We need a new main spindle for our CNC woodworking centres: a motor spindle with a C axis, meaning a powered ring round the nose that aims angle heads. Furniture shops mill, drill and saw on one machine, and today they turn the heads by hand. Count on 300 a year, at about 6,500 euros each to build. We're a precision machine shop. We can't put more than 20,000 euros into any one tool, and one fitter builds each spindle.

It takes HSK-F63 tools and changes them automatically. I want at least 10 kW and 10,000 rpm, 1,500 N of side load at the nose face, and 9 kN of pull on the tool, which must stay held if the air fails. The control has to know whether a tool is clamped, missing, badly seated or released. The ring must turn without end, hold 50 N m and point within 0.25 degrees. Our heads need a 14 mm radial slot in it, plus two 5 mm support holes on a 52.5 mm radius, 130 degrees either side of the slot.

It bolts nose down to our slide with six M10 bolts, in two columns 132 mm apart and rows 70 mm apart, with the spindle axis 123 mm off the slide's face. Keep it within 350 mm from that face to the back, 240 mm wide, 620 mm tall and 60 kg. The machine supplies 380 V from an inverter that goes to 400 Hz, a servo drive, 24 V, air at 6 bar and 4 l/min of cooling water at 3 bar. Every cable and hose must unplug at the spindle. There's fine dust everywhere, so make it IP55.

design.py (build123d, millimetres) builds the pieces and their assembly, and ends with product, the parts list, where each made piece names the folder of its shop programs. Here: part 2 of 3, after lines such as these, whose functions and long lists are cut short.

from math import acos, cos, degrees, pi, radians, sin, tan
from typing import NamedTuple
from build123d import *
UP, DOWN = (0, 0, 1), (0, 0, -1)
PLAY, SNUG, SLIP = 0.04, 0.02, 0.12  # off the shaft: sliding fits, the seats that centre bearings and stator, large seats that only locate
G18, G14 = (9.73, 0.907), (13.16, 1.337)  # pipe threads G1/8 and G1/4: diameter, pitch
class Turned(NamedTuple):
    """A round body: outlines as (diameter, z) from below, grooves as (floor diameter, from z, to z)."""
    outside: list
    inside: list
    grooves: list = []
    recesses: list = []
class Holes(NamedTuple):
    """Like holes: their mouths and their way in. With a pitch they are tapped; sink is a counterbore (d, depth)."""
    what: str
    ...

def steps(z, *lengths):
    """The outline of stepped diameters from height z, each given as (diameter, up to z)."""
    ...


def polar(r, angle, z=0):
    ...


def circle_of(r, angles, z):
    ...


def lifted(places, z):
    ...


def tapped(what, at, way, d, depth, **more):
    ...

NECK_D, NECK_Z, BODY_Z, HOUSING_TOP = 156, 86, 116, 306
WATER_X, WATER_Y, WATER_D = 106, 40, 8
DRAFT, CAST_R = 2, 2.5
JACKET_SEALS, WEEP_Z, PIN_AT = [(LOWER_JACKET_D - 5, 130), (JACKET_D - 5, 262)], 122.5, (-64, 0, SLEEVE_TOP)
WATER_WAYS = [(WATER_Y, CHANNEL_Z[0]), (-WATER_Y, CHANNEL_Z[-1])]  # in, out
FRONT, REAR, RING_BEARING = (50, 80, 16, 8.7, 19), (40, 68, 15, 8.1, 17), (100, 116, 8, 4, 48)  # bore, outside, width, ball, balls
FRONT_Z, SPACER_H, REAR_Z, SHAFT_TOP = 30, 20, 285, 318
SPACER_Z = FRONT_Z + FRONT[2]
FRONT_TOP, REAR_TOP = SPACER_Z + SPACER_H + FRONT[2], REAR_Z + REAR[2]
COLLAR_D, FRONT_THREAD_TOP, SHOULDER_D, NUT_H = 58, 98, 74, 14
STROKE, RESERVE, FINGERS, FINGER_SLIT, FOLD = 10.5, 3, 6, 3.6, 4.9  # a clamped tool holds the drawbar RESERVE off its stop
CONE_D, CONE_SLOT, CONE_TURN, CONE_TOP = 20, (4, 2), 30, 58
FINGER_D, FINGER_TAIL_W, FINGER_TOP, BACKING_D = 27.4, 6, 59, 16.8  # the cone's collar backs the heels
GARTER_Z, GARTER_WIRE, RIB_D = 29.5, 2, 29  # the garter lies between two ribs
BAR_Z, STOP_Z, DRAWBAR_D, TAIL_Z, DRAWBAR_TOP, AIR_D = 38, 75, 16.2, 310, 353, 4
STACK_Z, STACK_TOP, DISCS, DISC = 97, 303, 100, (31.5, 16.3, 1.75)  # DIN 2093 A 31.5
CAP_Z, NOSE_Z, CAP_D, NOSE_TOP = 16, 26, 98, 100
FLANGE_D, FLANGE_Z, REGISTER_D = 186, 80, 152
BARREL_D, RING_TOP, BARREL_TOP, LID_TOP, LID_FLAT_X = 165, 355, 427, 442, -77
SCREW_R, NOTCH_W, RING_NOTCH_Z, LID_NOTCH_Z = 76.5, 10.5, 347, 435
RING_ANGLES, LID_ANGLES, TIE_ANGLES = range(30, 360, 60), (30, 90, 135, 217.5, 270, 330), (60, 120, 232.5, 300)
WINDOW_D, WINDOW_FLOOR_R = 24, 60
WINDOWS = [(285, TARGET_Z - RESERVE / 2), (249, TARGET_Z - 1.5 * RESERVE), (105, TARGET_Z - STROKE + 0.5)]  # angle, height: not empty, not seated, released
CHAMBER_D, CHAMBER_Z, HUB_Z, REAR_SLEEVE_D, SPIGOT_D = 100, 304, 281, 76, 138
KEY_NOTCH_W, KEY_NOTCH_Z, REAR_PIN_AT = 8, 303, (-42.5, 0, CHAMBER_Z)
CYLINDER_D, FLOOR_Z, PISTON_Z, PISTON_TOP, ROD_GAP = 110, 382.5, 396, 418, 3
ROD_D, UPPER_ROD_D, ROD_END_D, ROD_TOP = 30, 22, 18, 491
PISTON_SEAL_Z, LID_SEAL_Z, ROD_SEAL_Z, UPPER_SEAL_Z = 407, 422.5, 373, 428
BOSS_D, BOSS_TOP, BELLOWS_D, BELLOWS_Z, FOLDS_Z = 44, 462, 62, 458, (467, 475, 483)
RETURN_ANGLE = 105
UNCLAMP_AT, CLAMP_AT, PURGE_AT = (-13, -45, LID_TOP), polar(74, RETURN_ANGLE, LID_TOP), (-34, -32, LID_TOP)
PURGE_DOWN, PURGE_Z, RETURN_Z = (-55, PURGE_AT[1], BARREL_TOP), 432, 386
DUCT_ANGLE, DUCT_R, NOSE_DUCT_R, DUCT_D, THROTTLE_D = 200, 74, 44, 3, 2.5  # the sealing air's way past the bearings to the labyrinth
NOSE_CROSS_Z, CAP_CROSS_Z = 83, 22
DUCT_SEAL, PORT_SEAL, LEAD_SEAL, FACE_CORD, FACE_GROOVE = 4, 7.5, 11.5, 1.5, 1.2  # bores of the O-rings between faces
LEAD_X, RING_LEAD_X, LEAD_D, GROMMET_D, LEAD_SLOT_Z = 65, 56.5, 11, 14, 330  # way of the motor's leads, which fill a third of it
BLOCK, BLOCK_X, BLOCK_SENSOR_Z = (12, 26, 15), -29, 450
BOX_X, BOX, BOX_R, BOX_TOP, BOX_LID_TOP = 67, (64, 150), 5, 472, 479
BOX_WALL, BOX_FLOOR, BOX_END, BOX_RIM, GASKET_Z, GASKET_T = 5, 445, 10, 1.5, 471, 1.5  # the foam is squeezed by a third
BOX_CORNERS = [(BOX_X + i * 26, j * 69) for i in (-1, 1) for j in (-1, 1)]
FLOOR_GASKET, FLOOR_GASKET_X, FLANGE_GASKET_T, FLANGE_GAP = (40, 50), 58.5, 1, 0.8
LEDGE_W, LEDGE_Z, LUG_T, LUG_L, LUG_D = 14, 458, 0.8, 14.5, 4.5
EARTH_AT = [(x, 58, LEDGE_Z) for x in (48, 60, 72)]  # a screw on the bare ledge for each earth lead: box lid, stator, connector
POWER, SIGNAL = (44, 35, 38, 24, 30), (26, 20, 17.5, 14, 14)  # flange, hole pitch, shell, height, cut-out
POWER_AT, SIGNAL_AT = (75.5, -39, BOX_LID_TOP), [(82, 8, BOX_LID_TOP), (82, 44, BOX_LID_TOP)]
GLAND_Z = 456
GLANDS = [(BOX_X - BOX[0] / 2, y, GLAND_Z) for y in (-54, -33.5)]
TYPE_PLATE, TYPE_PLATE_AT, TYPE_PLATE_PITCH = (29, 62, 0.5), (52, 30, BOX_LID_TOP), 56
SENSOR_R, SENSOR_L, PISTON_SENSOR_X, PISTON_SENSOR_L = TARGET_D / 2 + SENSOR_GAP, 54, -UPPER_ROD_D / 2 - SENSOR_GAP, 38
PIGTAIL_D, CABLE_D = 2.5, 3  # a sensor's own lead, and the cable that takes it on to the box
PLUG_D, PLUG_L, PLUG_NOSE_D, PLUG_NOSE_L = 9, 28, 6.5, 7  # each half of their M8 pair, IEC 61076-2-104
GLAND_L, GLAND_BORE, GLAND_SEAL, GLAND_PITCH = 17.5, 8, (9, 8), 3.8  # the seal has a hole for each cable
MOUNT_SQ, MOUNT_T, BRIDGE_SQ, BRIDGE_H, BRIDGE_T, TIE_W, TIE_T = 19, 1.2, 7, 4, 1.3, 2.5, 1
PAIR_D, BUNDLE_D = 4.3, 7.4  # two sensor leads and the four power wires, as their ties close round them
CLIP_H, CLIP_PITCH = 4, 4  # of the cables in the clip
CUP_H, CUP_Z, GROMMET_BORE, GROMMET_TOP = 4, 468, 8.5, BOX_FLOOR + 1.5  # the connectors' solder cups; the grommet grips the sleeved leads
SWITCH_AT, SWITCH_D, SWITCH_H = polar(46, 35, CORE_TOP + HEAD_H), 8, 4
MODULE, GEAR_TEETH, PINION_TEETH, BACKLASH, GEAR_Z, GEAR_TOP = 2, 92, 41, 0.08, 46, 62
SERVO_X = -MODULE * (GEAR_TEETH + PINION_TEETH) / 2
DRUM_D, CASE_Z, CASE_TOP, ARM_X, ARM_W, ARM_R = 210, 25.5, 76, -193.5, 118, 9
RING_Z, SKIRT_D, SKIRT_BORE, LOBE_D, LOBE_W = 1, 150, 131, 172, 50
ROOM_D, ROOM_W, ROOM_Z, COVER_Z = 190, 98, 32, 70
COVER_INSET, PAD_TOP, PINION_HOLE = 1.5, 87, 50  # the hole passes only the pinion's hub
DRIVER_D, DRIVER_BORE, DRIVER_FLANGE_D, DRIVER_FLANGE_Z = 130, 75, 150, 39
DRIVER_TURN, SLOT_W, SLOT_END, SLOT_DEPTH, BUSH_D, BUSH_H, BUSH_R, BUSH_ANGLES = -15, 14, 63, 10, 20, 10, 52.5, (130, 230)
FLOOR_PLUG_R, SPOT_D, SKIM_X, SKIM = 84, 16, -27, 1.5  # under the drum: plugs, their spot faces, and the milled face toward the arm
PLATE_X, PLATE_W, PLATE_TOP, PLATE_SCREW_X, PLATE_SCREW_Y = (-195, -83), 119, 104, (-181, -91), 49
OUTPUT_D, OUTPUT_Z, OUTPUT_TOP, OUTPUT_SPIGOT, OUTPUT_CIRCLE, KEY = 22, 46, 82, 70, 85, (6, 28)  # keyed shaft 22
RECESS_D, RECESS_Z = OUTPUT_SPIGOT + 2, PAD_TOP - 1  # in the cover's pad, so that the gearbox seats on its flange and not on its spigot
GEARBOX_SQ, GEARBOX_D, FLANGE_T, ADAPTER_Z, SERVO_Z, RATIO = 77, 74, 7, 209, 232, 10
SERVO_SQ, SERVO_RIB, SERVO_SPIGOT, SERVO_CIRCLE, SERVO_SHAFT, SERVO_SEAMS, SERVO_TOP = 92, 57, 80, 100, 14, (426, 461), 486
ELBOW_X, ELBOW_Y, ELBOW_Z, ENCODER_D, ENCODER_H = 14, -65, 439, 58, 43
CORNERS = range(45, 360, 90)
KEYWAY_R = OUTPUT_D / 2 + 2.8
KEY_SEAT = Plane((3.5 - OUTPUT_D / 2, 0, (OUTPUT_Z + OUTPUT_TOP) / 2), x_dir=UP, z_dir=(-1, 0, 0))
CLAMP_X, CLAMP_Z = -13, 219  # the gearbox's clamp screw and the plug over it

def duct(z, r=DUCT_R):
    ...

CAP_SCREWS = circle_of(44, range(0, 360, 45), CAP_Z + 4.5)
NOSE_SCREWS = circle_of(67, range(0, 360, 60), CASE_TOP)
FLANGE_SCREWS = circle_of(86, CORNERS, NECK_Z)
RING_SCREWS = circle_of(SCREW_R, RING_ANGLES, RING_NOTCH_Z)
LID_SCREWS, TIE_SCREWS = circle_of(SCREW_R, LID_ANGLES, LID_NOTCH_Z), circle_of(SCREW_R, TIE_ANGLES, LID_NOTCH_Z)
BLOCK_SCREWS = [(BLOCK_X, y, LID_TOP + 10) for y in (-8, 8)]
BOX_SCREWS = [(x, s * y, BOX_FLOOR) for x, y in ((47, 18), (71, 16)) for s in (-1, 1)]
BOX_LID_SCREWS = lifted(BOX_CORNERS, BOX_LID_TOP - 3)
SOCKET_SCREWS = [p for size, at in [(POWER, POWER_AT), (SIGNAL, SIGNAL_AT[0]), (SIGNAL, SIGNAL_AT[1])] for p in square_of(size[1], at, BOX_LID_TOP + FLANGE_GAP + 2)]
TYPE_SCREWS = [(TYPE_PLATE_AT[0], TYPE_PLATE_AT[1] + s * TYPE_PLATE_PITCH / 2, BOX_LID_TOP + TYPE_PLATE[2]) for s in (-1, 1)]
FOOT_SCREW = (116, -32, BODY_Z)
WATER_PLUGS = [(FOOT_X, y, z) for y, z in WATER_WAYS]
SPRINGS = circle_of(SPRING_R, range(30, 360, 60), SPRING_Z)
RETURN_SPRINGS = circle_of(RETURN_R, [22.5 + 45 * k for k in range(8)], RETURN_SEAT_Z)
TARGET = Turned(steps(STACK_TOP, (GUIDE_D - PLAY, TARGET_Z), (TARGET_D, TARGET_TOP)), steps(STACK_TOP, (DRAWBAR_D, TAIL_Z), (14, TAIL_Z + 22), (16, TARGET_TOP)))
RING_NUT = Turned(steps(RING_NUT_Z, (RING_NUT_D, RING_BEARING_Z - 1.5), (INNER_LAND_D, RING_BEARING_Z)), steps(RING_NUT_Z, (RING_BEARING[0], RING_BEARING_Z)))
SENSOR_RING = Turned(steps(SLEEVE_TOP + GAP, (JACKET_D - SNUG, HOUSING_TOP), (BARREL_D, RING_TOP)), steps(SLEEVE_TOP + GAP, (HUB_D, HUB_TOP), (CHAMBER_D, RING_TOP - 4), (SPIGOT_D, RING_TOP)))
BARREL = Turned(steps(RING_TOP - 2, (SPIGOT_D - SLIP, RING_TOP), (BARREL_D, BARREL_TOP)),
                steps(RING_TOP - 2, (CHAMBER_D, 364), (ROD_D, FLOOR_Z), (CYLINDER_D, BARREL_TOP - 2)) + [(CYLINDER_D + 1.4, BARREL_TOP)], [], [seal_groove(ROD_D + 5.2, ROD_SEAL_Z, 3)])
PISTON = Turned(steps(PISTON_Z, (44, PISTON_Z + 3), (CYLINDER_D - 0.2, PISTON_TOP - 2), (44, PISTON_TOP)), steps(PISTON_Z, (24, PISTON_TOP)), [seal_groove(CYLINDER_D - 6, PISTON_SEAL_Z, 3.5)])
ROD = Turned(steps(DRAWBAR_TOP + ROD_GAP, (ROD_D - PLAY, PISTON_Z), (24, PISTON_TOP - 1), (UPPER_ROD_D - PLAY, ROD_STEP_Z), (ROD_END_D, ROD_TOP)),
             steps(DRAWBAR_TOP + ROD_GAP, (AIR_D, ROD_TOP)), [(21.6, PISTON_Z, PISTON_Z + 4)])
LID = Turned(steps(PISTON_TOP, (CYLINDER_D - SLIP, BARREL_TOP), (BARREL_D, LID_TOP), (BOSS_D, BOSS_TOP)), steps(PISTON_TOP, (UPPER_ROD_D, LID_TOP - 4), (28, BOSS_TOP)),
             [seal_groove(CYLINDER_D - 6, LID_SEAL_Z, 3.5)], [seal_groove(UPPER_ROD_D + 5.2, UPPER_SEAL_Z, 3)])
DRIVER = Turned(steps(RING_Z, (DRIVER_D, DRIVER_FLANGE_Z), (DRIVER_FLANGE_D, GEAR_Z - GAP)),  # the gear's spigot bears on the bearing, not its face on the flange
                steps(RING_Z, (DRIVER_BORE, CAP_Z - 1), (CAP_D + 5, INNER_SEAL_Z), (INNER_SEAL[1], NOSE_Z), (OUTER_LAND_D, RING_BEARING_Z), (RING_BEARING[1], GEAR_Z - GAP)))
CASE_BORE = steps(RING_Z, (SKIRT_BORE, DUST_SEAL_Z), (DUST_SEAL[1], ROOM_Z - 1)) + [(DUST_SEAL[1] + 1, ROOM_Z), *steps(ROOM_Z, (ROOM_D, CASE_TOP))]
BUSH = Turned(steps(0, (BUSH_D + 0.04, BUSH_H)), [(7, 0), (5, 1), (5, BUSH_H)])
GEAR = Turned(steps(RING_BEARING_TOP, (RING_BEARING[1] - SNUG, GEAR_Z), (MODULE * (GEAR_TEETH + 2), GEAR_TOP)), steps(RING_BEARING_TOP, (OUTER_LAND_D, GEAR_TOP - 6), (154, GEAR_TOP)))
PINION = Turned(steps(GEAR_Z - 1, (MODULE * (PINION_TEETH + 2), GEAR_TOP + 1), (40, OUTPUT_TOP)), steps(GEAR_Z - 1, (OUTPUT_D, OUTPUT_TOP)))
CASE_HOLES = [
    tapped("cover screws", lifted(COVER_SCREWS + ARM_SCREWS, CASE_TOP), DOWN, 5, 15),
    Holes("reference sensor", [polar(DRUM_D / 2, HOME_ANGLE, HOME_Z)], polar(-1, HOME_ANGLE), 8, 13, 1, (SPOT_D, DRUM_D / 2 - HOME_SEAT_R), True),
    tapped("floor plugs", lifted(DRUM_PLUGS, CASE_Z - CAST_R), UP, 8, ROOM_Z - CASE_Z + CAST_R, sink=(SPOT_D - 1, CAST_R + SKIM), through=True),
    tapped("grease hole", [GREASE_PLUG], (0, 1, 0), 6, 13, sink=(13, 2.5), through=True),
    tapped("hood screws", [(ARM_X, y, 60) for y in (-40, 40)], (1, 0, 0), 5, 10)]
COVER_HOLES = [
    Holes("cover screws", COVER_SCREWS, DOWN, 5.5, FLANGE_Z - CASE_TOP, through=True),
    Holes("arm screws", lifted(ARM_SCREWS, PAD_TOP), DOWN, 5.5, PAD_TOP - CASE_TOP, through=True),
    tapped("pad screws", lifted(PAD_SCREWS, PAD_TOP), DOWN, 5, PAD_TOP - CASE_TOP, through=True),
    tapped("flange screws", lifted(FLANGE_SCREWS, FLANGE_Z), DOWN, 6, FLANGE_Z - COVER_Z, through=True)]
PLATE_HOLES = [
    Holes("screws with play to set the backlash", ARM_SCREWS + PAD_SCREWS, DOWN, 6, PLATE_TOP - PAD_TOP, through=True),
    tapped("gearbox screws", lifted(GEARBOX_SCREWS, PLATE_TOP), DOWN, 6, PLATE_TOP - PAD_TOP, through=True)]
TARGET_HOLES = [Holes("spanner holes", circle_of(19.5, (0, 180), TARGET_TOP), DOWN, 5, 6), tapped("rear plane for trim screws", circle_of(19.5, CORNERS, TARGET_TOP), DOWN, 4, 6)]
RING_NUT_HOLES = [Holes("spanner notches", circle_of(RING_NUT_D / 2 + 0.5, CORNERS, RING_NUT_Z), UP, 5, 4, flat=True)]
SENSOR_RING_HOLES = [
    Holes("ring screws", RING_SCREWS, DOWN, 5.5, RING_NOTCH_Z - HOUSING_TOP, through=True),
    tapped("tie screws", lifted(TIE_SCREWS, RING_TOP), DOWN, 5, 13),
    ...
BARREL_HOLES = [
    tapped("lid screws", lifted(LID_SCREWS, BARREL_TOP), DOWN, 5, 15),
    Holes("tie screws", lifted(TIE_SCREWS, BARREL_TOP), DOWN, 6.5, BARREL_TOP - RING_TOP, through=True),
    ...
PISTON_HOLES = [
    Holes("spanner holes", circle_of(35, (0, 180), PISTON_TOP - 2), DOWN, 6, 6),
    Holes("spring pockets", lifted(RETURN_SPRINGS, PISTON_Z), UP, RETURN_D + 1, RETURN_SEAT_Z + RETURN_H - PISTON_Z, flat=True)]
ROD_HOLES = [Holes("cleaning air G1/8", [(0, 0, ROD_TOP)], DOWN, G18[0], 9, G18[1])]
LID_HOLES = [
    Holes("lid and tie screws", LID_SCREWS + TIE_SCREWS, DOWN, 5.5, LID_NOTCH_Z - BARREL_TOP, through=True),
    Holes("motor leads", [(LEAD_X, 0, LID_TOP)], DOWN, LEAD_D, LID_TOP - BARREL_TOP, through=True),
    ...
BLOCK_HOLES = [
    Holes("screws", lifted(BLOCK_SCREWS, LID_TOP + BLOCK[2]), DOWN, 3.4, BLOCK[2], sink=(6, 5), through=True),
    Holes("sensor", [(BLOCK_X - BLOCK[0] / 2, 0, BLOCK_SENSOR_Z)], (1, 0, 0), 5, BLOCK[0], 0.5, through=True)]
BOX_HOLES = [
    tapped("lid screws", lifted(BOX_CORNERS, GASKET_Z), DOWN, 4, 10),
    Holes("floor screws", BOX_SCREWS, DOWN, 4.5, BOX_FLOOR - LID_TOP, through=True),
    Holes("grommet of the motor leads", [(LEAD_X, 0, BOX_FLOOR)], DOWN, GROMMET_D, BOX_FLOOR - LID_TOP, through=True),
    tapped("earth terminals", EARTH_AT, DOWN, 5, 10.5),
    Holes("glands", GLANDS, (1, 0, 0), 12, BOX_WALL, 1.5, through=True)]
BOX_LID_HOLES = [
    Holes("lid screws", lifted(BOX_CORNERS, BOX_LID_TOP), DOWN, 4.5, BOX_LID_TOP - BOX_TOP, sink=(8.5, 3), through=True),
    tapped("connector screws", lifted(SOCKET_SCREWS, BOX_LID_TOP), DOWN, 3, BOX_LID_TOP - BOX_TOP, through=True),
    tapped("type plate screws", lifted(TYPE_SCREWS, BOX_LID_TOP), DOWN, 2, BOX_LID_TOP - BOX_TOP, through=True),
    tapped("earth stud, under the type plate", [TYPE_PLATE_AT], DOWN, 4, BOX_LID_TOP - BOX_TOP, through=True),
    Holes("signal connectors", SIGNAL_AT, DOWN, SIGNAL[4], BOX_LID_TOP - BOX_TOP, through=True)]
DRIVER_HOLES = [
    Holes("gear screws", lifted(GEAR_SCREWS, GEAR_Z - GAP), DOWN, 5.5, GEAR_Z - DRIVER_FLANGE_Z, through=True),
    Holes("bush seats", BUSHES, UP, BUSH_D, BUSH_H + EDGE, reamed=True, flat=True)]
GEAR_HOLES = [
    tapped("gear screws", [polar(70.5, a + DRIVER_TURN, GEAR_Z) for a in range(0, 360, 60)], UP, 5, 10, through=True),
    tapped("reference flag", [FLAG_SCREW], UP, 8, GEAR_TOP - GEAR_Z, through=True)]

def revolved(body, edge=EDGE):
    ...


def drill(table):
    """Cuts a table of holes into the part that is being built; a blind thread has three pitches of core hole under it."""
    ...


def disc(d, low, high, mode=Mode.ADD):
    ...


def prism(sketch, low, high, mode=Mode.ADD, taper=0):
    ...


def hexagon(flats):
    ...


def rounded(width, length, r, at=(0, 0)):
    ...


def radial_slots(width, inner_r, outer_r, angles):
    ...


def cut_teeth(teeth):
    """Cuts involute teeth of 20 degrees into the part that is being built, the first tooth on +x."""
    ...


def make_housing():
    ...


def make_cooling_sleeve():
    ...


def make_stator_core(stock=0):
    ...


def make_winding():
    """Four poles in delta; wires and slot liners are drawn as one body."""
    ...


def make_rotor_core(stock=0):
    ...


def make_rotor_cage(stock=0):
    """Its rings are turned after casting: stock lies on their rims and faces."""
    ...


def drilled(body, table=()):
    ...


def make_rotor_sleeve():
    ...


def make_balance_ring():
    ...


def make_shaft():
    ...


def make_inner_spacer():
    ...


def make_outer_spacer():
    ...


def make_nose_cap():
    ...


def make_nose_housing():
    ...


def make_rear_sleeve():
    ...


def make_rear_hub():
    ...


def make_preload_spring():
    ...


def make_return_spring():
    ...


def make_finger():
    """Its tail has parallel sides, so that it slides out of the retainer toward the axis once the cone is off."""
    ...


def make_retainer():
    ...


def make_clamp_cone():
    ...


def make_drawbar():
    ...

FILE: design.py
def make_target_nut():
    return drilled(TARGET, TARGET_HOLES)


# Sensor ring and release cylinder
def notches(angles):
    return radial_slots(NOTCH_W, SCREW_R, BARREL_D / 2 + 8, angles)


def lead_slot():
    return radial_slots(LEAD_D + 1, CHAMBER_D / 2 - 8, LEAD_X, [0])


def make_sensor_ring():
    with BuildPart() as ring:
        add(revolved(SENSOR_RING))
        prism(notches(RING_ANGLES), RING_NOTCH_Z, RING_TOP, Mode.SUBTRACT)
        prism(lead_slot(), LEAD_SLOT_Z, RING_TOP, Mode.SUBTRACT)
        drill(SENSOR_RING_HOLES)
    return ring.part


def make_barrel():
    return drilled(BARREL, BARREL_HOLES)


def make_piston():
    return drilled(PISTON, PISTON_HOLES)


def make_piston_rod():
    return drilled(ROD, ROD_HOLES)


def make_lid():
    with BuildPart() as lid:
        add(revolved(LID))
        prism(notches(LID_ANGLES + TIE_ANGLES), LID_NOTCH_Z, LID_TOP, Mode.SUBTRACT)
        split(bisect_by=Plane.YZ.offset(LID_FLAT_X))
        drill(LID_HOLES)
    return lid.part


def make_sensor_block():
    with BuildPart() as block:
        prism(rounded(*BLOCK[:2], 1, (BLOCK_X, 0)), LID_TOP, LID_TOP + BLOCK[2])
        drill(BLOCK_HOLES)
    return block.part


# Terminal box
def box_outline():
    return rounded(*BOX, BOX_R, (BOX_X, 0))


def gasket_seat():
    return rounded(BOX[0] - 2 * BOX_RIM, BOX[1] - 2 * BOX_RIM, 6, (BOX_X, 0))


def box_room(ledge=0):
    return rounded(BOX[0] - 2 * BOX_WALL, BOX[1] - 2 * BOX_END - ledge, 6, (BOX_X, -ledge / 2))


def floor_seat():
    return rounded(*FLOOR_GASKET, 8, (FLOOR_GASKET_X, 0))

def make_box():
    with BuildPart() as box:
        prism(box_outline(), LID_TOP, BOX_TOP)
        prism(box_room(), LEDGE_Z, BOX_TOP, Mode.SUBTRACT)
        prism(box_room(LEDGE_W), BOX_FLOOR, LEDGE_Z, Mode.SUBTRACT)
        prism(floor_seat(), LID_TOP, LID_TOP + BOX_TOP - GASKET_Z, Mode.SUBTRACT)
        prism(gasket_seat(), GASKET_Z, BOX_TOP, Mode.SUBTRACT)
        drill(BOX_HOLES)
    return box.part


def make_box_gasket():
    with BuildPart() as gasket:
        prism(gasket_seat(), GASKET_Z, GASKET_Z + GASKET_T)
        prism(box_room(), GASKET_Z, BOX_LID_TOP, Mode.SUBTRACT)
        with Locations(*BOX_CORNERS):
            disc(4.5, GASKET_Z, BOX_LID_TOP, Mode.SUBTRACT)
    return gasket.part


def make_floor_gasket():
    with BuildPart() as gasket:
        prism(floor_seat(), LID_TOP, LID_TOP + GASKET_T)
        drill([Holes("screws", BOX_SCREWS, DOWN, 4.5, BOX_FLOOR - LID_TOP), Holes("grommet", [(LEAD_X, 0, BOX_FLOOR)], DOWN, GROMMET_D + 1, BOX_FLOOR - LID_TOP)])
    return gasket.part


def make_box_lid():
    with BuildPart() as lid:
        prism(box_outline(), BOX_TOP, BOX_LID_TOP)
        chamfer(lid.edges().group_by(Axis.Z)[-1], 1)
        with Locations(POWER_AT[:2]):
            disc(POWER[4], BOX_TOP, BOX_LID_TOP, Mode.SUBTRACT)
        drill(BOX_LID_HOLES)
    return lid.part


def make_type_plate():
    with BuildPart() as plate:
        prism(rounded(*TYPE_PLATE[:2], 1), 0, TYPE_PLATE[2])
        with GridLocations(0, TYPE_PLATE_PITCH, 1, 2):
            Hole(1.2)
    return plate.part


# C axis
def keyhole(d, arm_x, arm_w, corner):
    """A drum with its arm toward the servo."""
    with BuildSketch() as outline:
        Circle(d / 2)
        Rectangle(-arm_x, arm_w, align=(Align.MAX, Align.CENTER))
        fillet(outline.vertices().group_by(Axis.X)[1], 12)
        fillet(outline.vertices().group_by(Axis.X)[0], corner)
    return outline.sketch


def skirt_outline():
    with BuildSketch() as outline:
        Circle(LOBE_D / 2)
        Rectangle(LOBE_D + 2, LOBE_W, mode=Mode.INTERSECT)
        Circle(SKIRT_D / 2)
        fillet([v for v in outline.vertices() if abs(v.Y) > 1], 5)
    return outline.sketch


def case_shell(stock=0):
    """The case's outside as it is cast, parted at its top, with stock on the top and under the skirt."""
    with BuildPart() as outside:
        extrude(Pos(0, 0, CASE_TOP + stock) * keyhole(DRUM_D, ARM_X, ARM_W, ARM_R), CASE_TOP + stock - CASE_Z, dir=DOWN, taper=1)
        prism(skirt_outline(), RING_Z - stock, CASE_Z, taper=-DRAFT)
        fillet(faces().filter_by(Plane.XY).sort_by(Axis.Z)[1].inner_wires()[0].edges(), CAST_R)
    return outside.part


def case_room(top=CASE_TOP):
    """The cored room of the gears."""
    with BuildPart() as room:
        prism(keyhole(ROOM_D - 6, SERVO_X - ROOM_W / 2, ROOM_W - 2, 40), ROOM_Z, top, taper=-1)
        fillet(edges().group_by(Axis.Z)[0], CAST_R)
    return room.part


def skim_outline():
    """The milled part of the underside; it keeps clear of the skirt's root."""
    with BuildSketch() as outline:
        with Locations((SKIM_X, 0)):
            Rectangle(DRUM_D, DRUM_D + 40, align=(Align.MAX, Align.CENTER))
        Circle(SKIRT_D / 2 + 4, mode=Mode.SUBTRACT)
        with Locations((-LOBE_D / 4, 0)):
            RectangleRounded(LOBE_D / 2 + 9, LOBE_W + 9, 8, mode=Mode.SUBTRACT)
        fillet([v for v in outline.vertices() if abs(Vector(v).length - SKIRT_D / 2 - 4) < 0.01], 8)
    return outline.sketch


def make_case():
    with BuildPart() as case:
        add(case_shell())
        add(case_room(), mode=Mode.SUBTRACT)
        with BuildSketch(Plane.XZ):
            Polygon((0, RING_Z), *[(d / 2, z) for d, z in CASE_BORE], (0, CASE_TOP), align=None)
        revolve(axis=Axis.Z, mode=Mode.SUBTRACT)
        prism(skim_outline(), CASE_Z, CASE_Z + SKIM, Mode.SUBTRACT)
        drill(CASE_HOLES)
    return case.part


def cover_outline():
    return keyhole(DRUM_D - 2 * COVER_INSET, ARM_X + COVER_INSET, ARM_W - 2 * COVER_INSET, ARM_R)


def pad_outline():
    with BuildSketch() as pad:
        with Locations((PLATE_X[1], 0)):
            Rectangle(-ARM_X, ARM_W + 20, align=(Align.MAX, Align.CENTER))
        Circle(FLANGE_D / 2 + 1, mode=Mode.SUBTRACT)
    return pad.sketch


def make_cover():
    with BuildPart() as cover:
        prism(pad_outline(), FLANGE_Z, PAD_TOP)
        prism(cover_outline(), CASE_TOP, PAD_TOP, Mode.INTERSECT)
        prism(cover_outline(), CASE_TOP, FLANGE_Z)
        disc(ROOM_D - SLIP, COVER_Z, CASE_TOP)
        disc(REGISTER_D, COVER_Z, PAD_TOP, Mode.SUBTRACT)
        with Locations((SERVO_X, 0)):
            disc(PINION_HOLE, COVER_Z, PAD_TOP, Mode.SUBTRACT)
            disc(RECESS_D, RECESS_Z, PAD_TOP, Mode.SUBTRACT)
        drill(COVER_HOLES)
    return cover.part


def plate_outline():
    return rounded(PLATE_X[1] - PLATE_X[0], PLATE_W, 1, (sum(PLATE_X) / 2, 0))


def make_adapter_plate():
    with BuildPart() as plate:
        prism(plate_outline(), PAD_TOP, PLATE_TOP)
        with Locations((SERVO_X, 0)):
            disc(OUTPUT_SPIGOT, PAD_TOP, PLATE_TOP, Mode.SUBTRACT)
        drill(PLATE_HOLES)
    return plate.part


def pin_slot():
    return radial_slots(SLOT_W, DRIVER_BORE / 2 - 10, SLOT_END - SLOT_W / 2, [0])


def make_driver_ring():
    with BuildPart() as ring:
        add(revolved(DRIVER))
        prism(pin_slot(), RING_Z, RING_Z + SLOT_DEPTH, Mode.SUBTRACT)  # takes the angle head's pin
        drill(DRIVER_HOLES)
    return ring.part


def make_bush():
    return revolved(BUSH)


def make_ring_nut():
    return drilled(RING_NUT, RING_NUT_HOLES)


def make_ring_gear():
    with BuildPart() as gear:
        add(revolved(GEAR))
        drill(GEAR_HOLES)
        cut_teeth(GEAR_TEETH)
    return gear.part


def make_pinion():
    with BuildPart() as pinion:
        add(revolved(PINION))
        Box(KEYWAY_R, KEY[0], 2 * PLATE_TOP, align=(Align.MIN, Align.CENTER, Align.CENTER), mode=Mode.SUBTRACT)  # DIN 6885
        cut_teeth(PINION_TEETH)
    return pinion.part


# Bought: drive of the C axis
def make_gearbox():
    with BuildPart() as gearbox:
        disc(OUTPUT_SPIGOT - PLAY, PAD_TOP, PLATE_TOP)
        prism(rounded(GEARBOX_SQ, GEARBOX_SQ, 6), PLATE_TOP, PLATE_TOP + FLANGE_T)
        disc(GEARBOX_D, PLATE_TOP, ADAPTER_Z)
        prism(rounded(SERVO_SQ - 2, SERVO_SQ - 2, 8), ADAPTER_Z, SERVO_Z)
        disc(SERVO_SPIGOT, SERVO_Z - 4, SERVO_Z, Mode.SUBTRACT)
        disc(30, PAD_TOP, SERVO_Z, Mode.SUBTRACT)
        disc(46, CLAMP_Z - 8, SERVO_Z, Mode.SUBTRACT)
        drill([Holes("flange", circle_of(OUTPUT_CIRCLE / 2, CORNERS, PLATE_TOP), UP, 6.6, FLANGE_T),
               tapped("motor", circle_of(SERVO_CIRCLE / 2, CORNERS, SERVO_Z), DOWN, 6, 16),
               Holes("clamp key", [(CLAMP_X, 1 - SERVO_SQ / 2, CLAMP_Z)], (0, 1, 0), 10, 35)])
    return gearbox.part


def make_gearbox_plug():
    with BuildPart() as plug:
        disc(10, -4, 0)
        disc(15, 0, 2)
    return plug.part


def make_key():
    with BuildPart() as key:
        with BuildSketch():
            SlotOverall(KEY[1], KEY[0])
        extrude(amount=KEY[0])
        chamfer(key.faces().sort_by(Axis.Z)[0].edges() + key.faces().sort_by(Axis.Z)[-1].edges(), 0.3)
    return key.part


def make_gearbox_shaft():
    with BuildPart() as shaft:
        disc(OUTPUT_D, OUTPUT_Z, OUTPUT_TOP)
        disc(30 - PLAY, OUTPUT_TOP, 160)
        with BuildSketch(KEY_SEAT):
            SlotOverall(KEY[1], KEY[0])
        extrude(amount=KEY[0], mode=Mode.SUBTRACT)
        disc(8, OUTPUT_Z, OUTPUT_Z + 19, Mode.SUBTRACT)
    return shaft.part


def make_gearbox_hub():
    with BuildPart() as hub:
        disc(30 - PLAY, 160, CLAMP_Z)
        disc(42, CLAMP_Z - 7, CLAMP_Z + 7)
        disc(SERVO_SHAFT, SERVO_Z - 32, SERVO_Z, Mode.SUBTRACT)
        with Locations((CLAMP_X, 0, CLAMP_Z)):
            Box(-2 * CLAMP_X, 2, 30, mode=Mode.SUBTRACT)
        drill([Holes("clamp screw", [(CLAMP_X, -21, CLAMP_Z)], (0, 1, 0), 5.5, 21, sink=(9, 15)), tapped("its thread", [(CLAMP_X, 0, CLAMP_Z)], (0, 1, 0), 5, 21, through=True)])
    return hub.part


def make_servo():
    with BuildSketch() as ribs:
        Rectangle(SERVO_SQ, SERVO_RIB)
        Rectangle(SERVO_RIB, SERVO_SQ)
        fillet(ribs.vertices(), 3)
    with BuildSketch() as seam:
        add(ribs.sketch)
        offset(amount=-1.2)
    with BuildPart() as servo:
        for low, high in zip((SERVO_Z, *SERVO_SEAMS), (*SERVO_SEAMS, SERVO_TOP)):  # stator, end shield, cover
            prism(ribs.sketch, low, high - 1.5)
            prism(seam.sketch, high - 1.5, high)
        prism(rounded(SERVO_SQ, SERVO_SQ, 8), SERVO_Z, SERVO_Z + FLANGE_T)
        disc(SERVO_SPIGOT - PLAY, SERVO_Z - 3, SERVO_Z)
        disc(76, SERVO_TOP, SERVO_TOP + 1)
        for x in (-ELBOW_X, ELBOW_X):  # angled connector bodies
            with BuildSketch(Plane((x, -SERVO_SQ / 2, ELBOW_Z), z_dir=(0, -1, 0))):
                RegularPolygon(12, 8, major_radius=False, rotation=22.5)
            extrude(amount=34)
            with Locations((x, ELBOW_Y)):
                disc(21, ELBOW_Z, ELBOW_Z + 16)
                disc(26, ELBOW_Z + 16, ELBOW_Z + 21)
        with Locations(*circle_of(34.5, (90, 210, 330), SERVO_TOP + 1)):  # encoder clamps
            disc(10, 0, 2)
            add(Pos(0, 0, 2) * make_cap_screw(4, 2))
        with Locations(*[(x, -38, SERVO_TOP) for x in (-23, 23)]):  # slotted cover screws
            disc(8, 0, 1)
            Box(9, 1.2, 2, rotation=(0, 0, 45), mode=Mode.SUBTRACT)
        with Locations(Plane((SERVO_SQ / 2, 0, 474), z_dir=(1, 0, 0))):  # blanking plug
            disc(15, 0, 1.5)
            Box(1.5, 16, 3, mode=Mode.SUBTRACT)
        disc(SERVO_SHAFT + 0.1, SERVO_Z - 3, SERVO_Z + 40, Mode.SUBTRACT)
        drill([Holes("flange", circle_of(SERVO_CIRCLE / 2, CORNERS, SERVO_Z), UP, 6.6, FLANGE_T), Holes("cover", [(23, 39, SERVO_TOP)], DOWN, 6, 5)])
    return servo.part


def make_servo_shaft():
    with BuildPart() as shaft:
        disc(SERVO_SHAFT, SERVO_Z - 30, SERVO_Z + 40)
    return shaft.part


def pin_places(d, pins):
    """A ring of pins, and the last in its middle."""
    return circle_of(d / 4, [90 + 360 * k / (pins - 1) for k in range(pins - 1)], 0) + [(0, 0, 0)]


def shell(d, height, pins, pin_d):
    """A connector's shell with its pins, added to the part that is being built."""
    disc(d, 0, height)
    disc(d - 3, height / 3, height, Mode.SUBTRACT)
    with Locations(*pin_places(d, pins)):
        disc(pin_d, 0, height - 3)


def make_servo_socket(pins, pin_d):
    with BuildPart() as socket:
        shell(23, 11, pins, pin_d)  # M23
    return socket.part


def make_encoder():
    with BuildPart() as encoder:
        add(revolved(Turned(steps(0, (ENCODER_D, ENCODER_H - 3)) + [(ENCODER_D - 3, ENCODER_H - 1)], steps(0, (0, ENCODER_H - 1)), [(ENCODER_D - 5, 2, 5), (ENCODER_D - 2, 15.5, 16.7)])))
        with Locations(Pos(0, 0, ENCODER_H - 1) * Rot(0, 0, -25)):
            prism(rounded(25, 25, 3), 0, 2)
            disc(19, 2, 14)
            disc(22.5, 7, 10)
            with Locations((0, 0, 12)):
                shell(23, 13, 12, 1.2)
            with GridLocations(19, 19, 2, 2):
                add(Pos(0, 0, 2) * make_cap_screw(3, 2))
    return encoder.part


# Bought: electrics
def make_connector(size, pins, pin_d):
    flange, pitch, d, height, cut_out = size
    cups = CUP_Z - BOX_LID_TOP - FLANGE_GAP
    with BuildPart() as connector:
        prism(rounded(flange, flange, 3), 0, 2)
        shell(d, height, pins, pin_d)
        disc(cut_out - 0.5, cups + CUP_H, 0)
        with Locations(*pin_places(d, pins)):
            disc(pin_d + 1, cups, 0)
        with GridLocations(pitch, pitch, 2, 2):
            disc(3.3, 0, 2, Mode.SUBTRACT)
    return connector.part


def make_flange_gasket(size):
    flange, pitch, _, _, cut_out = size
    with BuildPart() as gasket:
        prism(rounded(flange, flange, 3), 0, FLANGE_GASKET_T)
        Hole(cut_out / 2)
        with GridLocations(pitch, pitch, 2, 2):
            Hole(1.65)
    return gasket.part


def make_lug(d):
    """Ring terminal for a screw of size d, its barrel toward +x."""
    with BuildPart() as lug:
        disc(2 * d, 0, LUG_T)
        Box(12, LUG_D, LUG_T, align=(Align.MIN, Align.CENTER, Align.MIN))
        with Locations((LUG_L - 3.5, 0, LUG_D / 2)):
            Cylinder(LUG_D / 2, 7, rotation=(0, 90, 0))
        Hole((d + 0.3) / 2)
    return lug.part


def make_gland():
    with BuildPart() as gland:
        disc(12, -5, 14)
        prism(hexagon(17), 0, 3)
        prism(hexagon(17), 6, 13)
        add(revolved(Turned([(16.5, 13), (15, 16), (11, GLAND_L)], steps(13, (0, GLAND_L)))))
        disc(GLAND_BORE, -5, GLAND_L, Mode.SUBTRACT)
        disc(GLAND_SEAL[0], GLAND_L - 1 - GLAND_SEAL[1], GLAND_L - 1, Mode.SUBTRACT)
    return gland.part


def make_gland_seal():
    """As the cap nut squeezes it onto the two cables."""
    with BuildPart() as seal:
        disc(GLAND_SEAL[0], GLAND_L - 1 - GLAND_SEAL[1], GLAND_L - 1)
        with GridLocations(GLAND_PITCH, 0, 2, 1):
            Hole(CABLE_D / 2)
    return seal.part


def make_grommet():
    return revolved(Turned(steps(LID_TOP, (GROMMET_D + 0.4, BOX_FLOOR), (GROMMET_D + 4, GROMMET_TOP)), steps(LID_TOP, (GROMMET_BORE, GROMMET_TOP))), 0.3)


def make_sensor(d, length, nut_at, flats, cup=0):
    """Its face lies at z = 0 and looks to -z; the lock nut bears at nut_at. With a cup it ends in an M12 plug."""
    with BuildPart() as sensor:
        disc(d, 0, length)
        prism(hexagon(flats), nut_at, nut_at + d / 3 + 1)
        if cup:
            disc(12, length - 14, length)
            disc(cup, length - 9, length, Mode.SUBTRACT)
    return sensor.part


def make_m12_insert():
    """The four pins that the machine's sensor cable is plugged onto."""
    with BuildPart() as insert:
        disc(8.2, 0, 2)
        with PolarLocations(2.5, 4):
            disc(1, 2, 7.5)
    return insert.part


def plug_grip():
    """The moulded body of an M8 plug or socket: it mates at z = 0, and its cable leaves toward +z."""
    ribs = [(8, 5, 5.8)] + [(6, z, z + 1) for z in (20, 22.5, 25)]
    return revolved(Turned([(PLUG_D, 0), (PLUG_D, 16), (7.5, 18), (6.5, PLUG_L)], steps(0, (0, PLUG_L)), ribs))


def make_inline_plug():
    with BuildPart() as plug:
        add(plug_grip())
        disc(PLUG_NOSE_D, -PLUG_NOSE_L, 0)
    return plug.part


def make_inline_socket():
    with BuildPart() as socket:
        add(plug_grip())
        disc(PLUG_NOSE_D, 0, PLUG_NOSE_L, Mode.SUBTRACT)
    return socket.part


def make_tie_mount(on_d=0):
    """Self-adhesive pad with a bridge for the tie; the cables run along x."""
    with BuildPart() as mount:
        prism(rounded(MOUNT_SQ, MOUNT_SQ, 1.5), -1 if on_d else 0, MOUNT_T)
        prism(rounded(BRIDGE_SQ, BRIDGE_SQ, 1), MOUNT_T, BRIDGE_H)
        with Locations((0, 0, MOUNT_T)):
            Box(TIE_W + 1, MOUNT_SQ, BRIDGE_H - BRIDGE_T - MOUNT_T, align=(Align.CENTER, Align.CENTER, Align.MIN), mode=Mode.SUBTRACT)
        if on_d:
            with Locations((0, 0, -on_d / 2)):
                Cylinder(on_d / 2, 30, rotation=(0, 90, 0), mode=Mode.SUBTRACT)
    return mount.part


def make_cable_clip():
    """Self-adhesive comb into which four cables snap; they run along x"""
    with BuildPart() as clip:
        prism(rounded(MOUNT_SQ, MOUNT_SQ, 1.5), 0, MOUNT_T)
        prism(rounded(BRIDGE_SQ, 4 * CLIP_PITCH + 1, 0.5), MOUNT_T, CLIP_H + CABLE_D / 3)
        with BuildSketch(Plane.YZ):
            with Locations((0, CLIP_H)), GridLocations(CLIP_PITCH, 0, 4, 1):
                Circle(CABLE_D / 2)
        extrude(amount=MOUNT_SQ, both=True, mode=Mode.SUBTRACT)
    return clip.part


def make_tie(d, strands=1):
    """Cable tie, drawn tight round the bridge of a mount and strands of diameter d."""
    with BuildSketch() as inside:
        with Locations((0, BRIDGE_H + d / 2)), GridLocations(d, 0, strands, 1):
            Circle(d / 2)
        with Locations((0, BRIDGE_H - BRIDGE_T / 2)):
            Rectangle(BRIDGE_SQ, BRIDGE_T)
        make_hull()
    with BuildPart() as tie:
        with BuildSketch(Plane.YZ):
            add(inside.sketch)
            offset(amount=TIE_T)
            with Locations((-BRIDGE_SQ / 2 - TIE_T, BRIDGE_H + d / 2)):
                Rectangle(4, 4.5)
            add(inside.sketch, mode=Mode.SUBTRACT)
        extrude(amount=TIE_W / 2, both=True)
    return tie.part


def make_thermal_switch():
    with BuildPart() as switch:
        disc(SWITCH_D, 0, SWITCH_H)
    return switch.part


# Bought: air and water
def make_fitting(thread, flats, height, tube):
    with BuildPart() as fitting:
        disc(thread[0], -6, 0)
        prism(hexagon(flats), 0, 6)
        disc(flats - 0.4, 6, height)
        disc(tube - 3, -6, height, Mode.SUBTRACT)
        disc(tube, 4, height, Mode.SUBTRACT)
        disc(tube + 2, height - 4, height, Mode.SUBTRACT)
        disc(tube + 3, height - 4, height - 3, Mode.SUBTRACT)  # holds the release collar
    return fitting.part


def make_collar(d, tube):
    return revolved(Turned(steps(-4, (tube + 3, -3), (tube + 2, 1), (d, 3)), steps(-4, (tube, 3))), 0.3)


def make_water_adapter():
    with BuildPart() as adapter:
        disc(G14[0], -9, 1.5)
        disc(19, 1.5, 6)
        prism(hexagon(17), 6, 33)
        disc(17, 33, 36)
        disc(WATER_D, -9, 36, Mode.SUBTRACT)
        disc(G14[0], 26, 36, Mode.SUBTRACT)
    return adapter.part


def make_blanking_plug():
    with BuildPart() as plug:
        disc(8, 0, 24)
        disc(10, 24, 40)
    return plug.part


def make_bellows():
    outside = [(BOSS_D + 3, BELLOWS_Z), (BOSS_D + 3, BOSS_TOP + 1)]
    for z in FOLDS_Z:
        outside += [(BELLOWS_D, z - 1), (BELLOWS_D, z + 0.5), (BOSS_D + 3, z + 4)]
    outside[-1] = (26, ROD_TOP - 2.5)
    inside = steps(BELLOWS_Z, (BOSS_D - 1.2, BOSS_TOP + 1)) + [(d - 3, z) for d, z in outside[2:-2]] + [(26, ROD_TOP - 4)] + steps(ROD_TOP - 4, (ROD_END_D - 0.6, ROD_TOP))  # cuffs 3 % under
    return revolved(Turned(outside + [(26, ROD_TOP)], inside), 0.3)


# Bought: bearings, springs, seals, fasteners
def make_outer_ring(size, relieved=True):
    bore, outside, width, ball, _ = size
    with BuildPart() as ring:
        mean = (bore + outside) / 2
        add(revolved(Turned(steps(0, (outside, width)), steps(0, (mean + 0.55 * ball, width)))))
        if relieved:  # angular contact: the high shoulder is at z = 0
            disc(mean + 0.94 * ball, width / 2, width, Mode.SUBTRACT)
        with Locations((0, 0, width / 2)):
            Torus(mean / 2, 0.51 * ball, mode=Mode.SUBTRACT)
    return ring.part


def make_inner_ring(size):
    """With its balls and without their cage."""
    bore, outside, width, ball, balls = size
    with BuildPart() as ring:
        mean = (bore + outside) / 2
        add(revolved(Turned(steps(0, (mean - 0.6 * ball, width)), steps(0, (bore, width)))))
        with Locations((0, 0, width / 2)):
            with PolarLocations(mean / 2, balls):
                Sphere(ball / 2)
    return ring.part


def make_lock_nut(d, outside):
    with BuildPart() as nut:
        add(revolved(Turned(steps(0, (d + 8, 1), (outside, NUT_H)), steps(0, (d, NUT_H)))))
        with PolarLocations(outside / 2, 4):
            Box(5, 6, 2 * NUT_H, mode=Mode.SUBTRACT)
    return nut.part


def make_disc_stack():
    """The discs as fitted, drawn as one body."""
    outside, inside, thick = DISC
    pitch = (STACK_TOP - STACK_Z) / DISCS
    cone = pitch - thick
    outer, inner = [(outside, 0)], [(inside, cone)]
    for z in (k * pitch for k in range(0, DISCS, 2)):  # pairs of discs, touching at their inner edges
        outer += [(outside, z + thick), (inside + 2, z + pitch), (outside, z + pitch + cone)]
        inner += [(inside, z + pitch + thick), (outside - 2, z + 2 * pitch), (inside, z + 2 * pitch + cone)]
    return revolved(Turned(outer + [(outside, DISCS * pitch)], inner[:-2]), 1)


def make_o_ring(bore, cord):
    with BuildPart() as ring:
        Torus((bore + cord) / 2, cord / 2)
    return ring.part


def make_shaft_seal(size):
    """As fitted, its lip 0.1 into the shaft."""
    d, bore, width = size
    section = [(bore + 0.2, 0), (bore + 0.2, width), (bore - 3, width), (bore - 3, 1.5), (d + 4, 1.5), (d + 2.5, 4), (d - 0.2, 3), (d + 2.5, 0)]
    with BuildPart() as seal:
        with BuildSketch(Plane.XZ):
            Polygon(*[(d / 2, z) for d, z in section], align=None)
        revolve(axis=Axis.Z)
    return seal.part


def make_cap_screw(d, length):
    """ISO 4762"""
    head, key = {3: (5.5, 2.5), 4: (7, 3), 5: (8.5, 4), 6: (10, 5), 8: (13, 6)}[d]
    with BuildPart() as screw:
        disc(head, 0, d)
        chamfer(screw.edges().sort_by(Axis.Z)[-1], d / 12)
        disc(d, -length, 0)
        prism(hexagon(key), d / 2, d, Mode.SUBTRACT)
    return screw.part


def make_pan_screw(d, length):
    """ISO 7045"""
    head, high = 2 * d, 0.775 * d
    with BuildPart() as screw:
        disc(head, 0, high)
        fillet(screw.edges().sort_by(Axis.Z)[-1], high / 2)
        disc(d, -length, 0)
        with Locations((0, 0, high)):
            Box(0.55 * head, d / 5, high, mode=Mode.SUBTRACT)
            Box(d / 5, 0.55 * head, high, mode=Mode.SUBTRACT)
    return screw.part


def make_cheese_screw(d, length):
    """ISO 1207"""
    head, high = {2: (3.8, 1.4), 3: (5.5, 2)}[d]
    with BuildPart() as screw:
        disc(head, 0, high)
        disc(d, -length, 0)
        with Locations((0, 0, high)):
            Box(head + 1, d / 4, high, rotation=(0, 0, 45), mode=Mode.SUBTRACT)
    return screw.part


def make_set_screw(d, length, hollow=False):
    """ISO 4026"""
    with BuildPart() as screw:
        disc(d, -length, 0)
        prism(hexagon(d / 2), -length if hollow else -length / 2, 0, Mode.SUBTRACT)
    return screw.part


def make_pin():
    with BuildPart() as pin:
        disc(4, 0, 10)
    return pin.part


def make_washer(outside, bore, thick):
    return revolved(Turned(steps(0, (outside, thick)), steps(0, (bore, thick))), 0.3 if thick > 2 else 1)


def facing(point, way):
    return Location(Plane(point, z_dir=way))


def copies(piece, places, way=UP):
    return [facing(p, way) * piece for p in places]


def on_axis(piece, *heights):
    return [Pos(0, 0, z) * piece for z in heights]


# Ends and holds of the harnesses
def end(on, by, place, **more):
    """An end whose wires leave along the z of its place."""
    return {"on": on, "by": by, "at": place.position, "out": place.z_axis.direction, **more}


def lug_end(on, lug, d, place, **more):
    return end(on, f"ring M{d}", place * facing((LUG_L, 0, LUG_D / 2), (1, 0, 0)), drawn=lug, **more)


def solder_cups(connector, size, at, pins):
    middle = Vector(*at[:2], CUP_Z)
    return end(connector, "solder", facing(middle, DOWN), pins={pin: middle + p for pin, p in zip(pins, pin_places(size[2], len(pins)))})


def hold(by, place, height, aside=0):
    """So high over the pad of a mount or clip, along its x."""
    return {"by": by, "at": (place * Pos(0, aside, height)).position, "along": place.x_axis.direction}


if __name__ == "__main__":
    servo_at, driver_at, flipped = Pos(SERVO_X, 0, 0), Rot(0, 0, DRIVER_TURN), Rot(180, 0, 0)
    front_at = [Pos(0, 0, SPACER_Z) * flipped, Pos(0, 0, SPACER_Z + SPACER_H)]  # back to back
    finger_angles = [k * 360 / FINGERS for k in range(FINGERS)]
    water_at = [(WATER_X, y, HOUSING_TOP) for y, _ in WATER_WAYS]

    air_at = [PURGE_AT, CLAMP_AT, (0, 0, ROD_TOP)]
    sensor_at = [facing(polar(SENSOR_R, a, z), polar(1, a)) for a, z in WINDOWS]
    piston_sensor_at = facing((PISTON_SENSOR_X, 0, BLOCK_SENSOR_Z), (-1, 0, 0))
    lid_mounts = [Pos(-37, 43, LID_TOP) * Rot(0, 0, 38), Pos(-66, -15.5, LID_TOP) * Rot(0, 0, 85)]
    front_mount, rear_mount = (Location(Plane(polar(BARREL_D / 2, a, z), x_dir=UP, z_dir=polar(1, a))) for a, z in ((267, 324), (97, 373)))
    power_mount, clip_at = [Location(Plane((BOX_X + s * (BOX[0] / 2 - BOX_WALL), y, GLAND_Z), x_dir=(0, 1, 0), z_dir=(-s, 0, 0))) for s, y in ((1, -24), (-1, 0))]  # power and signals on opposite walls
    pairs = [lid_mounts[0] * facing((2.5, 0, BRIDGE_H + PLUG_D / 2), (-1, 0, 0)), facing((-25.5, -22.4, LID_TOP + 7), polar(15, -24.5, 1)),
             facing((-42.5, -79, 419), (-1, 3, 18)), facing((-35, -85.5, 421), (-0.5, 3.5, 18))]  # plug pairs of S1 to S4, z toward the box; the first is tied down, the others hang in their cables
    seal_at = [facing(p, (-1, 0, 0)) * Rot(0, 0, 45) for p in GLANDS]
    lugs = [Pos(p) * Pos(0, 0, LUG_T) * Rot(0, 0, -90) for p in EARTH_AT]
    lid_earth = Location(Plane((*TYPE_PLATE_AT[:2], BOX_TOP), x_dir=polar(1, -45), z_dir=DOWN))
    duct_seals = [duct(RING_TOP), duct(HOUSING_TOP), duct(NECK_Z), duct(NOSE_Z, NOSE_DUCT_R)]
    in_groove, on_gasket, squeezed = Pos(0, 0, -FACE_GROOVE / 2), Pos(0, 0, FLANGE_GAP), Pos(0, 0, (FLANGE_GAP - FLANGE_GASKET_T) / 2)
    finger, front_outer, front_inner = make_finger(), make_outer_ring(FRONT), make_inner_ring(FRONT)
    sensor = make_sensor(8, SENSOR_L, WINDOW_FLOOR_R - SENSOR_R, 13)
    tie_mount, air_fitting = make_tie_mount(), make_fitting(G18, 13, 19, 8)

    assembly = Compound(children=[
        make_housing(),  # Housing
        make_cooling_sleeve(),  # Cooling sleeve
        Pos(0, 0, JACKET_SEALS[0][1]) * make_o_ring(JACKET_SEALS[0][0], 3),  # Lower jacket seal
        Pos(0, 0, JACKET_SEALS[1][1]) * make_o_ring(JACKET_SEALS[1][0], 3),  # Jacket seal
        *[Pos(p) * Pos(0, 0, -5) * make_pin() for p in (PIN_AT, REAR_PIN_AT)],  # Torque pin
        make_stator_core(),  # Stator core
        make_winding(),  # Winding
        Pos(SWITCH_AT) * make_thermal_switch(),  # Thermal switch
        *copies(make_washer(18, 13.5, 1.5), water_at),  # Sealing ring
        *copies(make_water_adapter(), water_at),  # Water adapter
        *copies(make_fitting(G14, 19, 24, 12), lifted(water_at, HOUSING_TOP + 36)),  # Water fitting
        *copies(make_collar(19, 12), lifted(water_at, HOUSING_TOP + 60)),  # Water collar
        *copies(make_set_screw(10, 8), [(x - 1, y, z) for x, y, z in WATER_PLUGS], (1, 0, 0)),  # Water plug
        facing(FOOT_SCREW, DOWN) * make_cap_screw(5, 8),  # Foot screw
        make_shaft(),  # Shaft
        make_rotor_core(),  # Rotor core
        make_rotor_cage(),  # Rotor cage
        make_rotor_sleeve(),  # Rotor sleeve
        make_balance_ring(),  # Balance ring
        make_nose_housing(),  # Nose housing
        make_nose_cap(),  # Nose cap
        *[facing(duct(z, d / 2 - 0.3), polar(1, DUCT_ANGLE)) * make_set_screw(3, 3) for z, d in ((NOSE_CROSS_Z, FLANGE_D), (CAP_CROSS_Z, CAP_D))],  # Duct plug
        *[in_groove * seal for seal in copies(make_o_ring(DUCT_SEAL, FACE_CORD), duct_seals)],  # Duct seal
        *copies(make_cap_screw(4, 16), CAP_SCREWS, DOWN),  # Cap screw
        *copies(make_cap_screw(6, 25), NOSE_SCREWS, DOWN),  # Nose screw
        *[place * front_outer for place in front_at],  # Front bearing outer ring
        *[place * front_inner for place in front_at],  # Front bearing inner ring
        Pos(0, 0, SPACER_Z) * make_inner_spacer(),  # Inner spacer
        Pos(0, 0, SPACER_Z) * make_outer_spacer(),  # Outer spacer
        Pos(0, 0, FRONT_TOP) * make_lock_nut(FRONT[0], 70),  # Front lock nut
        Pos(0, 0, REAR_Z) * make_outer_ring(REAR),  # Rear bearing outer ring
        Pos(0, 0, REAR_Z) * make_inner_ring(REAR),  # Rear bearing inner ring
        Pos(0, 0, REAR_TOP) * make_lock_nut(REAR[0], 58),  # Rear lock nut
        make_rear_sleeve(),  # Rear sleeve
        make_rear_hub(),  # Rear hub
        *copies(make_preload_spring(), SPRINGS),  # Preload spring
        *[Rot(0, 0, a) * finger for a in finger_angles],  # Finger
        Pos(0, 0, GARTER_Z) * make_o_ring(FINGER_D, GARTER_WIRE),  # Garter spring
        make_retainer(),  # Retainer
        make_drawbar(),  # Drawbar
        Pos(0, 0, STACK_Z) * make_disc_stack(),  # Disc spring stack
        make_target_nut(),  # Target nut
        Rot(0, 0, CONE_TURN) * make_clamp_cone(),  # Clamp cone
        Pos(0, 0, BAR_Z) * make_set_screw(10, 5, hollow=True),  # Cone lock screw
        make_sensor_ring(),  # Sensor ring
        *copies(make_cap_screw(5, 50), RING_SCREWS),  # Ring screw
        *[place * sensor for place in sensor_at],  # Drawbar sensor
        make_barrel(),  # Barrel
        facing(polar(BARREL_D / 2 - 0.3, RETURN_ANGLE, RETURN_Z), polar(1, RETURN_ANGLE)) * make_set_screw(5, 5),  # Air plug-1
        facing((LID_FLAT_X + 5.5, PURGE_AT[1], PURGE_Z), (-1, 0, 0)) * make_set_screw(5, 5),  # Air plug-2
        make_piston(),  # Piston
        make_piston_rod(),  # Piston rod
        *copies(make_return_spring(), RETURN_SPRINGS),  # Return spring
        *on_axis(make_o_ring(CYLINDER_D - 6, 3.5), PISTON_SEAL_Z, LID_SEAL_Z),  # Cylinder seal
        Pos(0, 0, ROD_SEAL_Z - 0.45) * make_o_ring(ROD_D, 3),  # Lower rod seal
        Pos(0, 0, UPPER_SEAL_Z) * make_o_ring(UPPER_ROD_D, 3),  # Upper rod seal
        *[in_groove * seal for seal in copies(make_o_ring(PORT_SEAL, FACE_CORD), lifted([PURGE_DOWN, CLAMP_AT], BARREL_TOP))],  # Port seal
        in_groove * Pos(LEAD_X, 0, BARREL_TOP) * make_o_ring(LEAD_SEAL, FACE_CORD),  # Lead seal
        make_lid(),  # Lid
        *copies(make_cap_screw(5, 20), LID_SCREWS),  # Lid screw
        *copies(make_cap_screw(5, 90), TIE_SCREWS),  # Tie screw
        make_bellows(),  # Bellows
        Pos(UNCLAMP_AT) * air_fitting,  # Unclamp fitting
        *copies(air_fitting, air_at),  # Air fitting
        Pos(UNCLAMP_AT) * Pos(0, 0, 19) * make_collar(14, 8),  # Blue collar
        *copies(make_collar(13, 8), [(x, y, z + 19) for x, y, z in air_at]),  # Air collar
        Pos(CLAMP_AT) * Pos(0, 0, 4) * make_blanking_plug(),  # Blanking plug
        make_sensor_block(),  # Sensor block
        *copies(make_cap_screw(3, 16), BLOCK_SCREWS),  # Block screw
        piston_sensor_at * make_sensor(5, PISTON_SENSOR_L, 23.5, 7),  # Piston sensor
        make_box(),  # Terminal box
        make_floor_gasket(),  # Floor gasket
        *copies(make_cap_screw(4, 12), BOX_SCREWS),  # Box screw
        *copies(make_washer(10, 5.3, LUG_T), EARTH_AT),  # Earth washer
        *[place * make_lug(5) for place in lugs],  # Earth lug
        *copies(make_cap_screw(5, 10), lifted(EARTH_AT, LEDGE_Z + 2 * LUG_T)),  # Earth screw
        Pos(LEAD_X, 0) * make_grommet(),  # Grommet
        *copies(make_gland(), GLANDS, (-1, 0, 0)),  # Cable gland
        *[place * make_gland_seal() for place in seal_at],  # Gland seal
        make_box_gasket(),  # Box gasket
        make_box_lid(),  # Box lid
        *copies(make_pan_screw(4, 12), BOX_LID_SCREWS),  # Box lid screw
        lid_earth * make_washer(8, 4.3, LUG_T),  # Lid earth washer
        lid_earth * Pos(0, 0, LUG_T) * make_lug(4),  # Lid earth lug
        lid_earth * Pos(0, 0, 2 * LUG_T) * make_cap_screw(4, 8),  # Lid earth screw
        squeezed * Pos(POWER_AT) * make_flange_gasket(POWER),  # Power gasket
        *[squeezed * gasket for gasket in copies(make_flange_gasket(SIGNAL), SIGNAL_AT)],  # Signal gasket
        on_gasket * Pos(POWER_AT) * make_connector(POWER, 7, 3.6),  # Power connector
        on_gasket * Pos(SIGNAL_AT[0]) * make_connector(SIGNAL, 3, 1.5),  # Thermal connector
        on_gasket * Pos(SIGNAL_AT[1]) * make_connector(SIGNAL, 8, 1),  # Sensor connector
        *copies(make_cheese_screw(3, 8), SOCKET_SCREWS),  # Connector screw
        Pos(TYPE_PLATE_AT) * make_type_plate(),  # Type plate
        *copies(make_cheese_screw(2, 5), TYPE_SCREWS),  # Type plate screw
        *[place * flipped * make_inline_plug() for place in pairs],  # Inline plug
        *[place * make_inline_socket() for place in pairs],  # Inline socket
        *[place * tie_mount for place in [*lid_mounts, power_mount]],  # Tie mount
        front_mount * make_tie_mount(BARREL_D),  # Front tie mount
        rear_mount * make_tie_mount(BARREL_D),  # Rear tie mount
        lid_mounts[0] * make_tie(PLUG_D),  # Plug tie
        lid_mounts[1] * make_tie(PIGTAIL_D, 3),  # Coil tie
        power_mount * make_tie(BUNDLE_D),  # Power tie
        clip_at * make_cable_clip(),  # Cable clip
        front_mount * make_tie(PAIR_D),  # Front tie
        rear_mount * make_tie(PIGTAIL_D),  # Rear tie
        make_cover(),  # Case cover
        *copies(make_cap_screw(6, 16), FLANGE_SCREWS),  # Flange screw
        make_ring_gear(),  # Ring gear
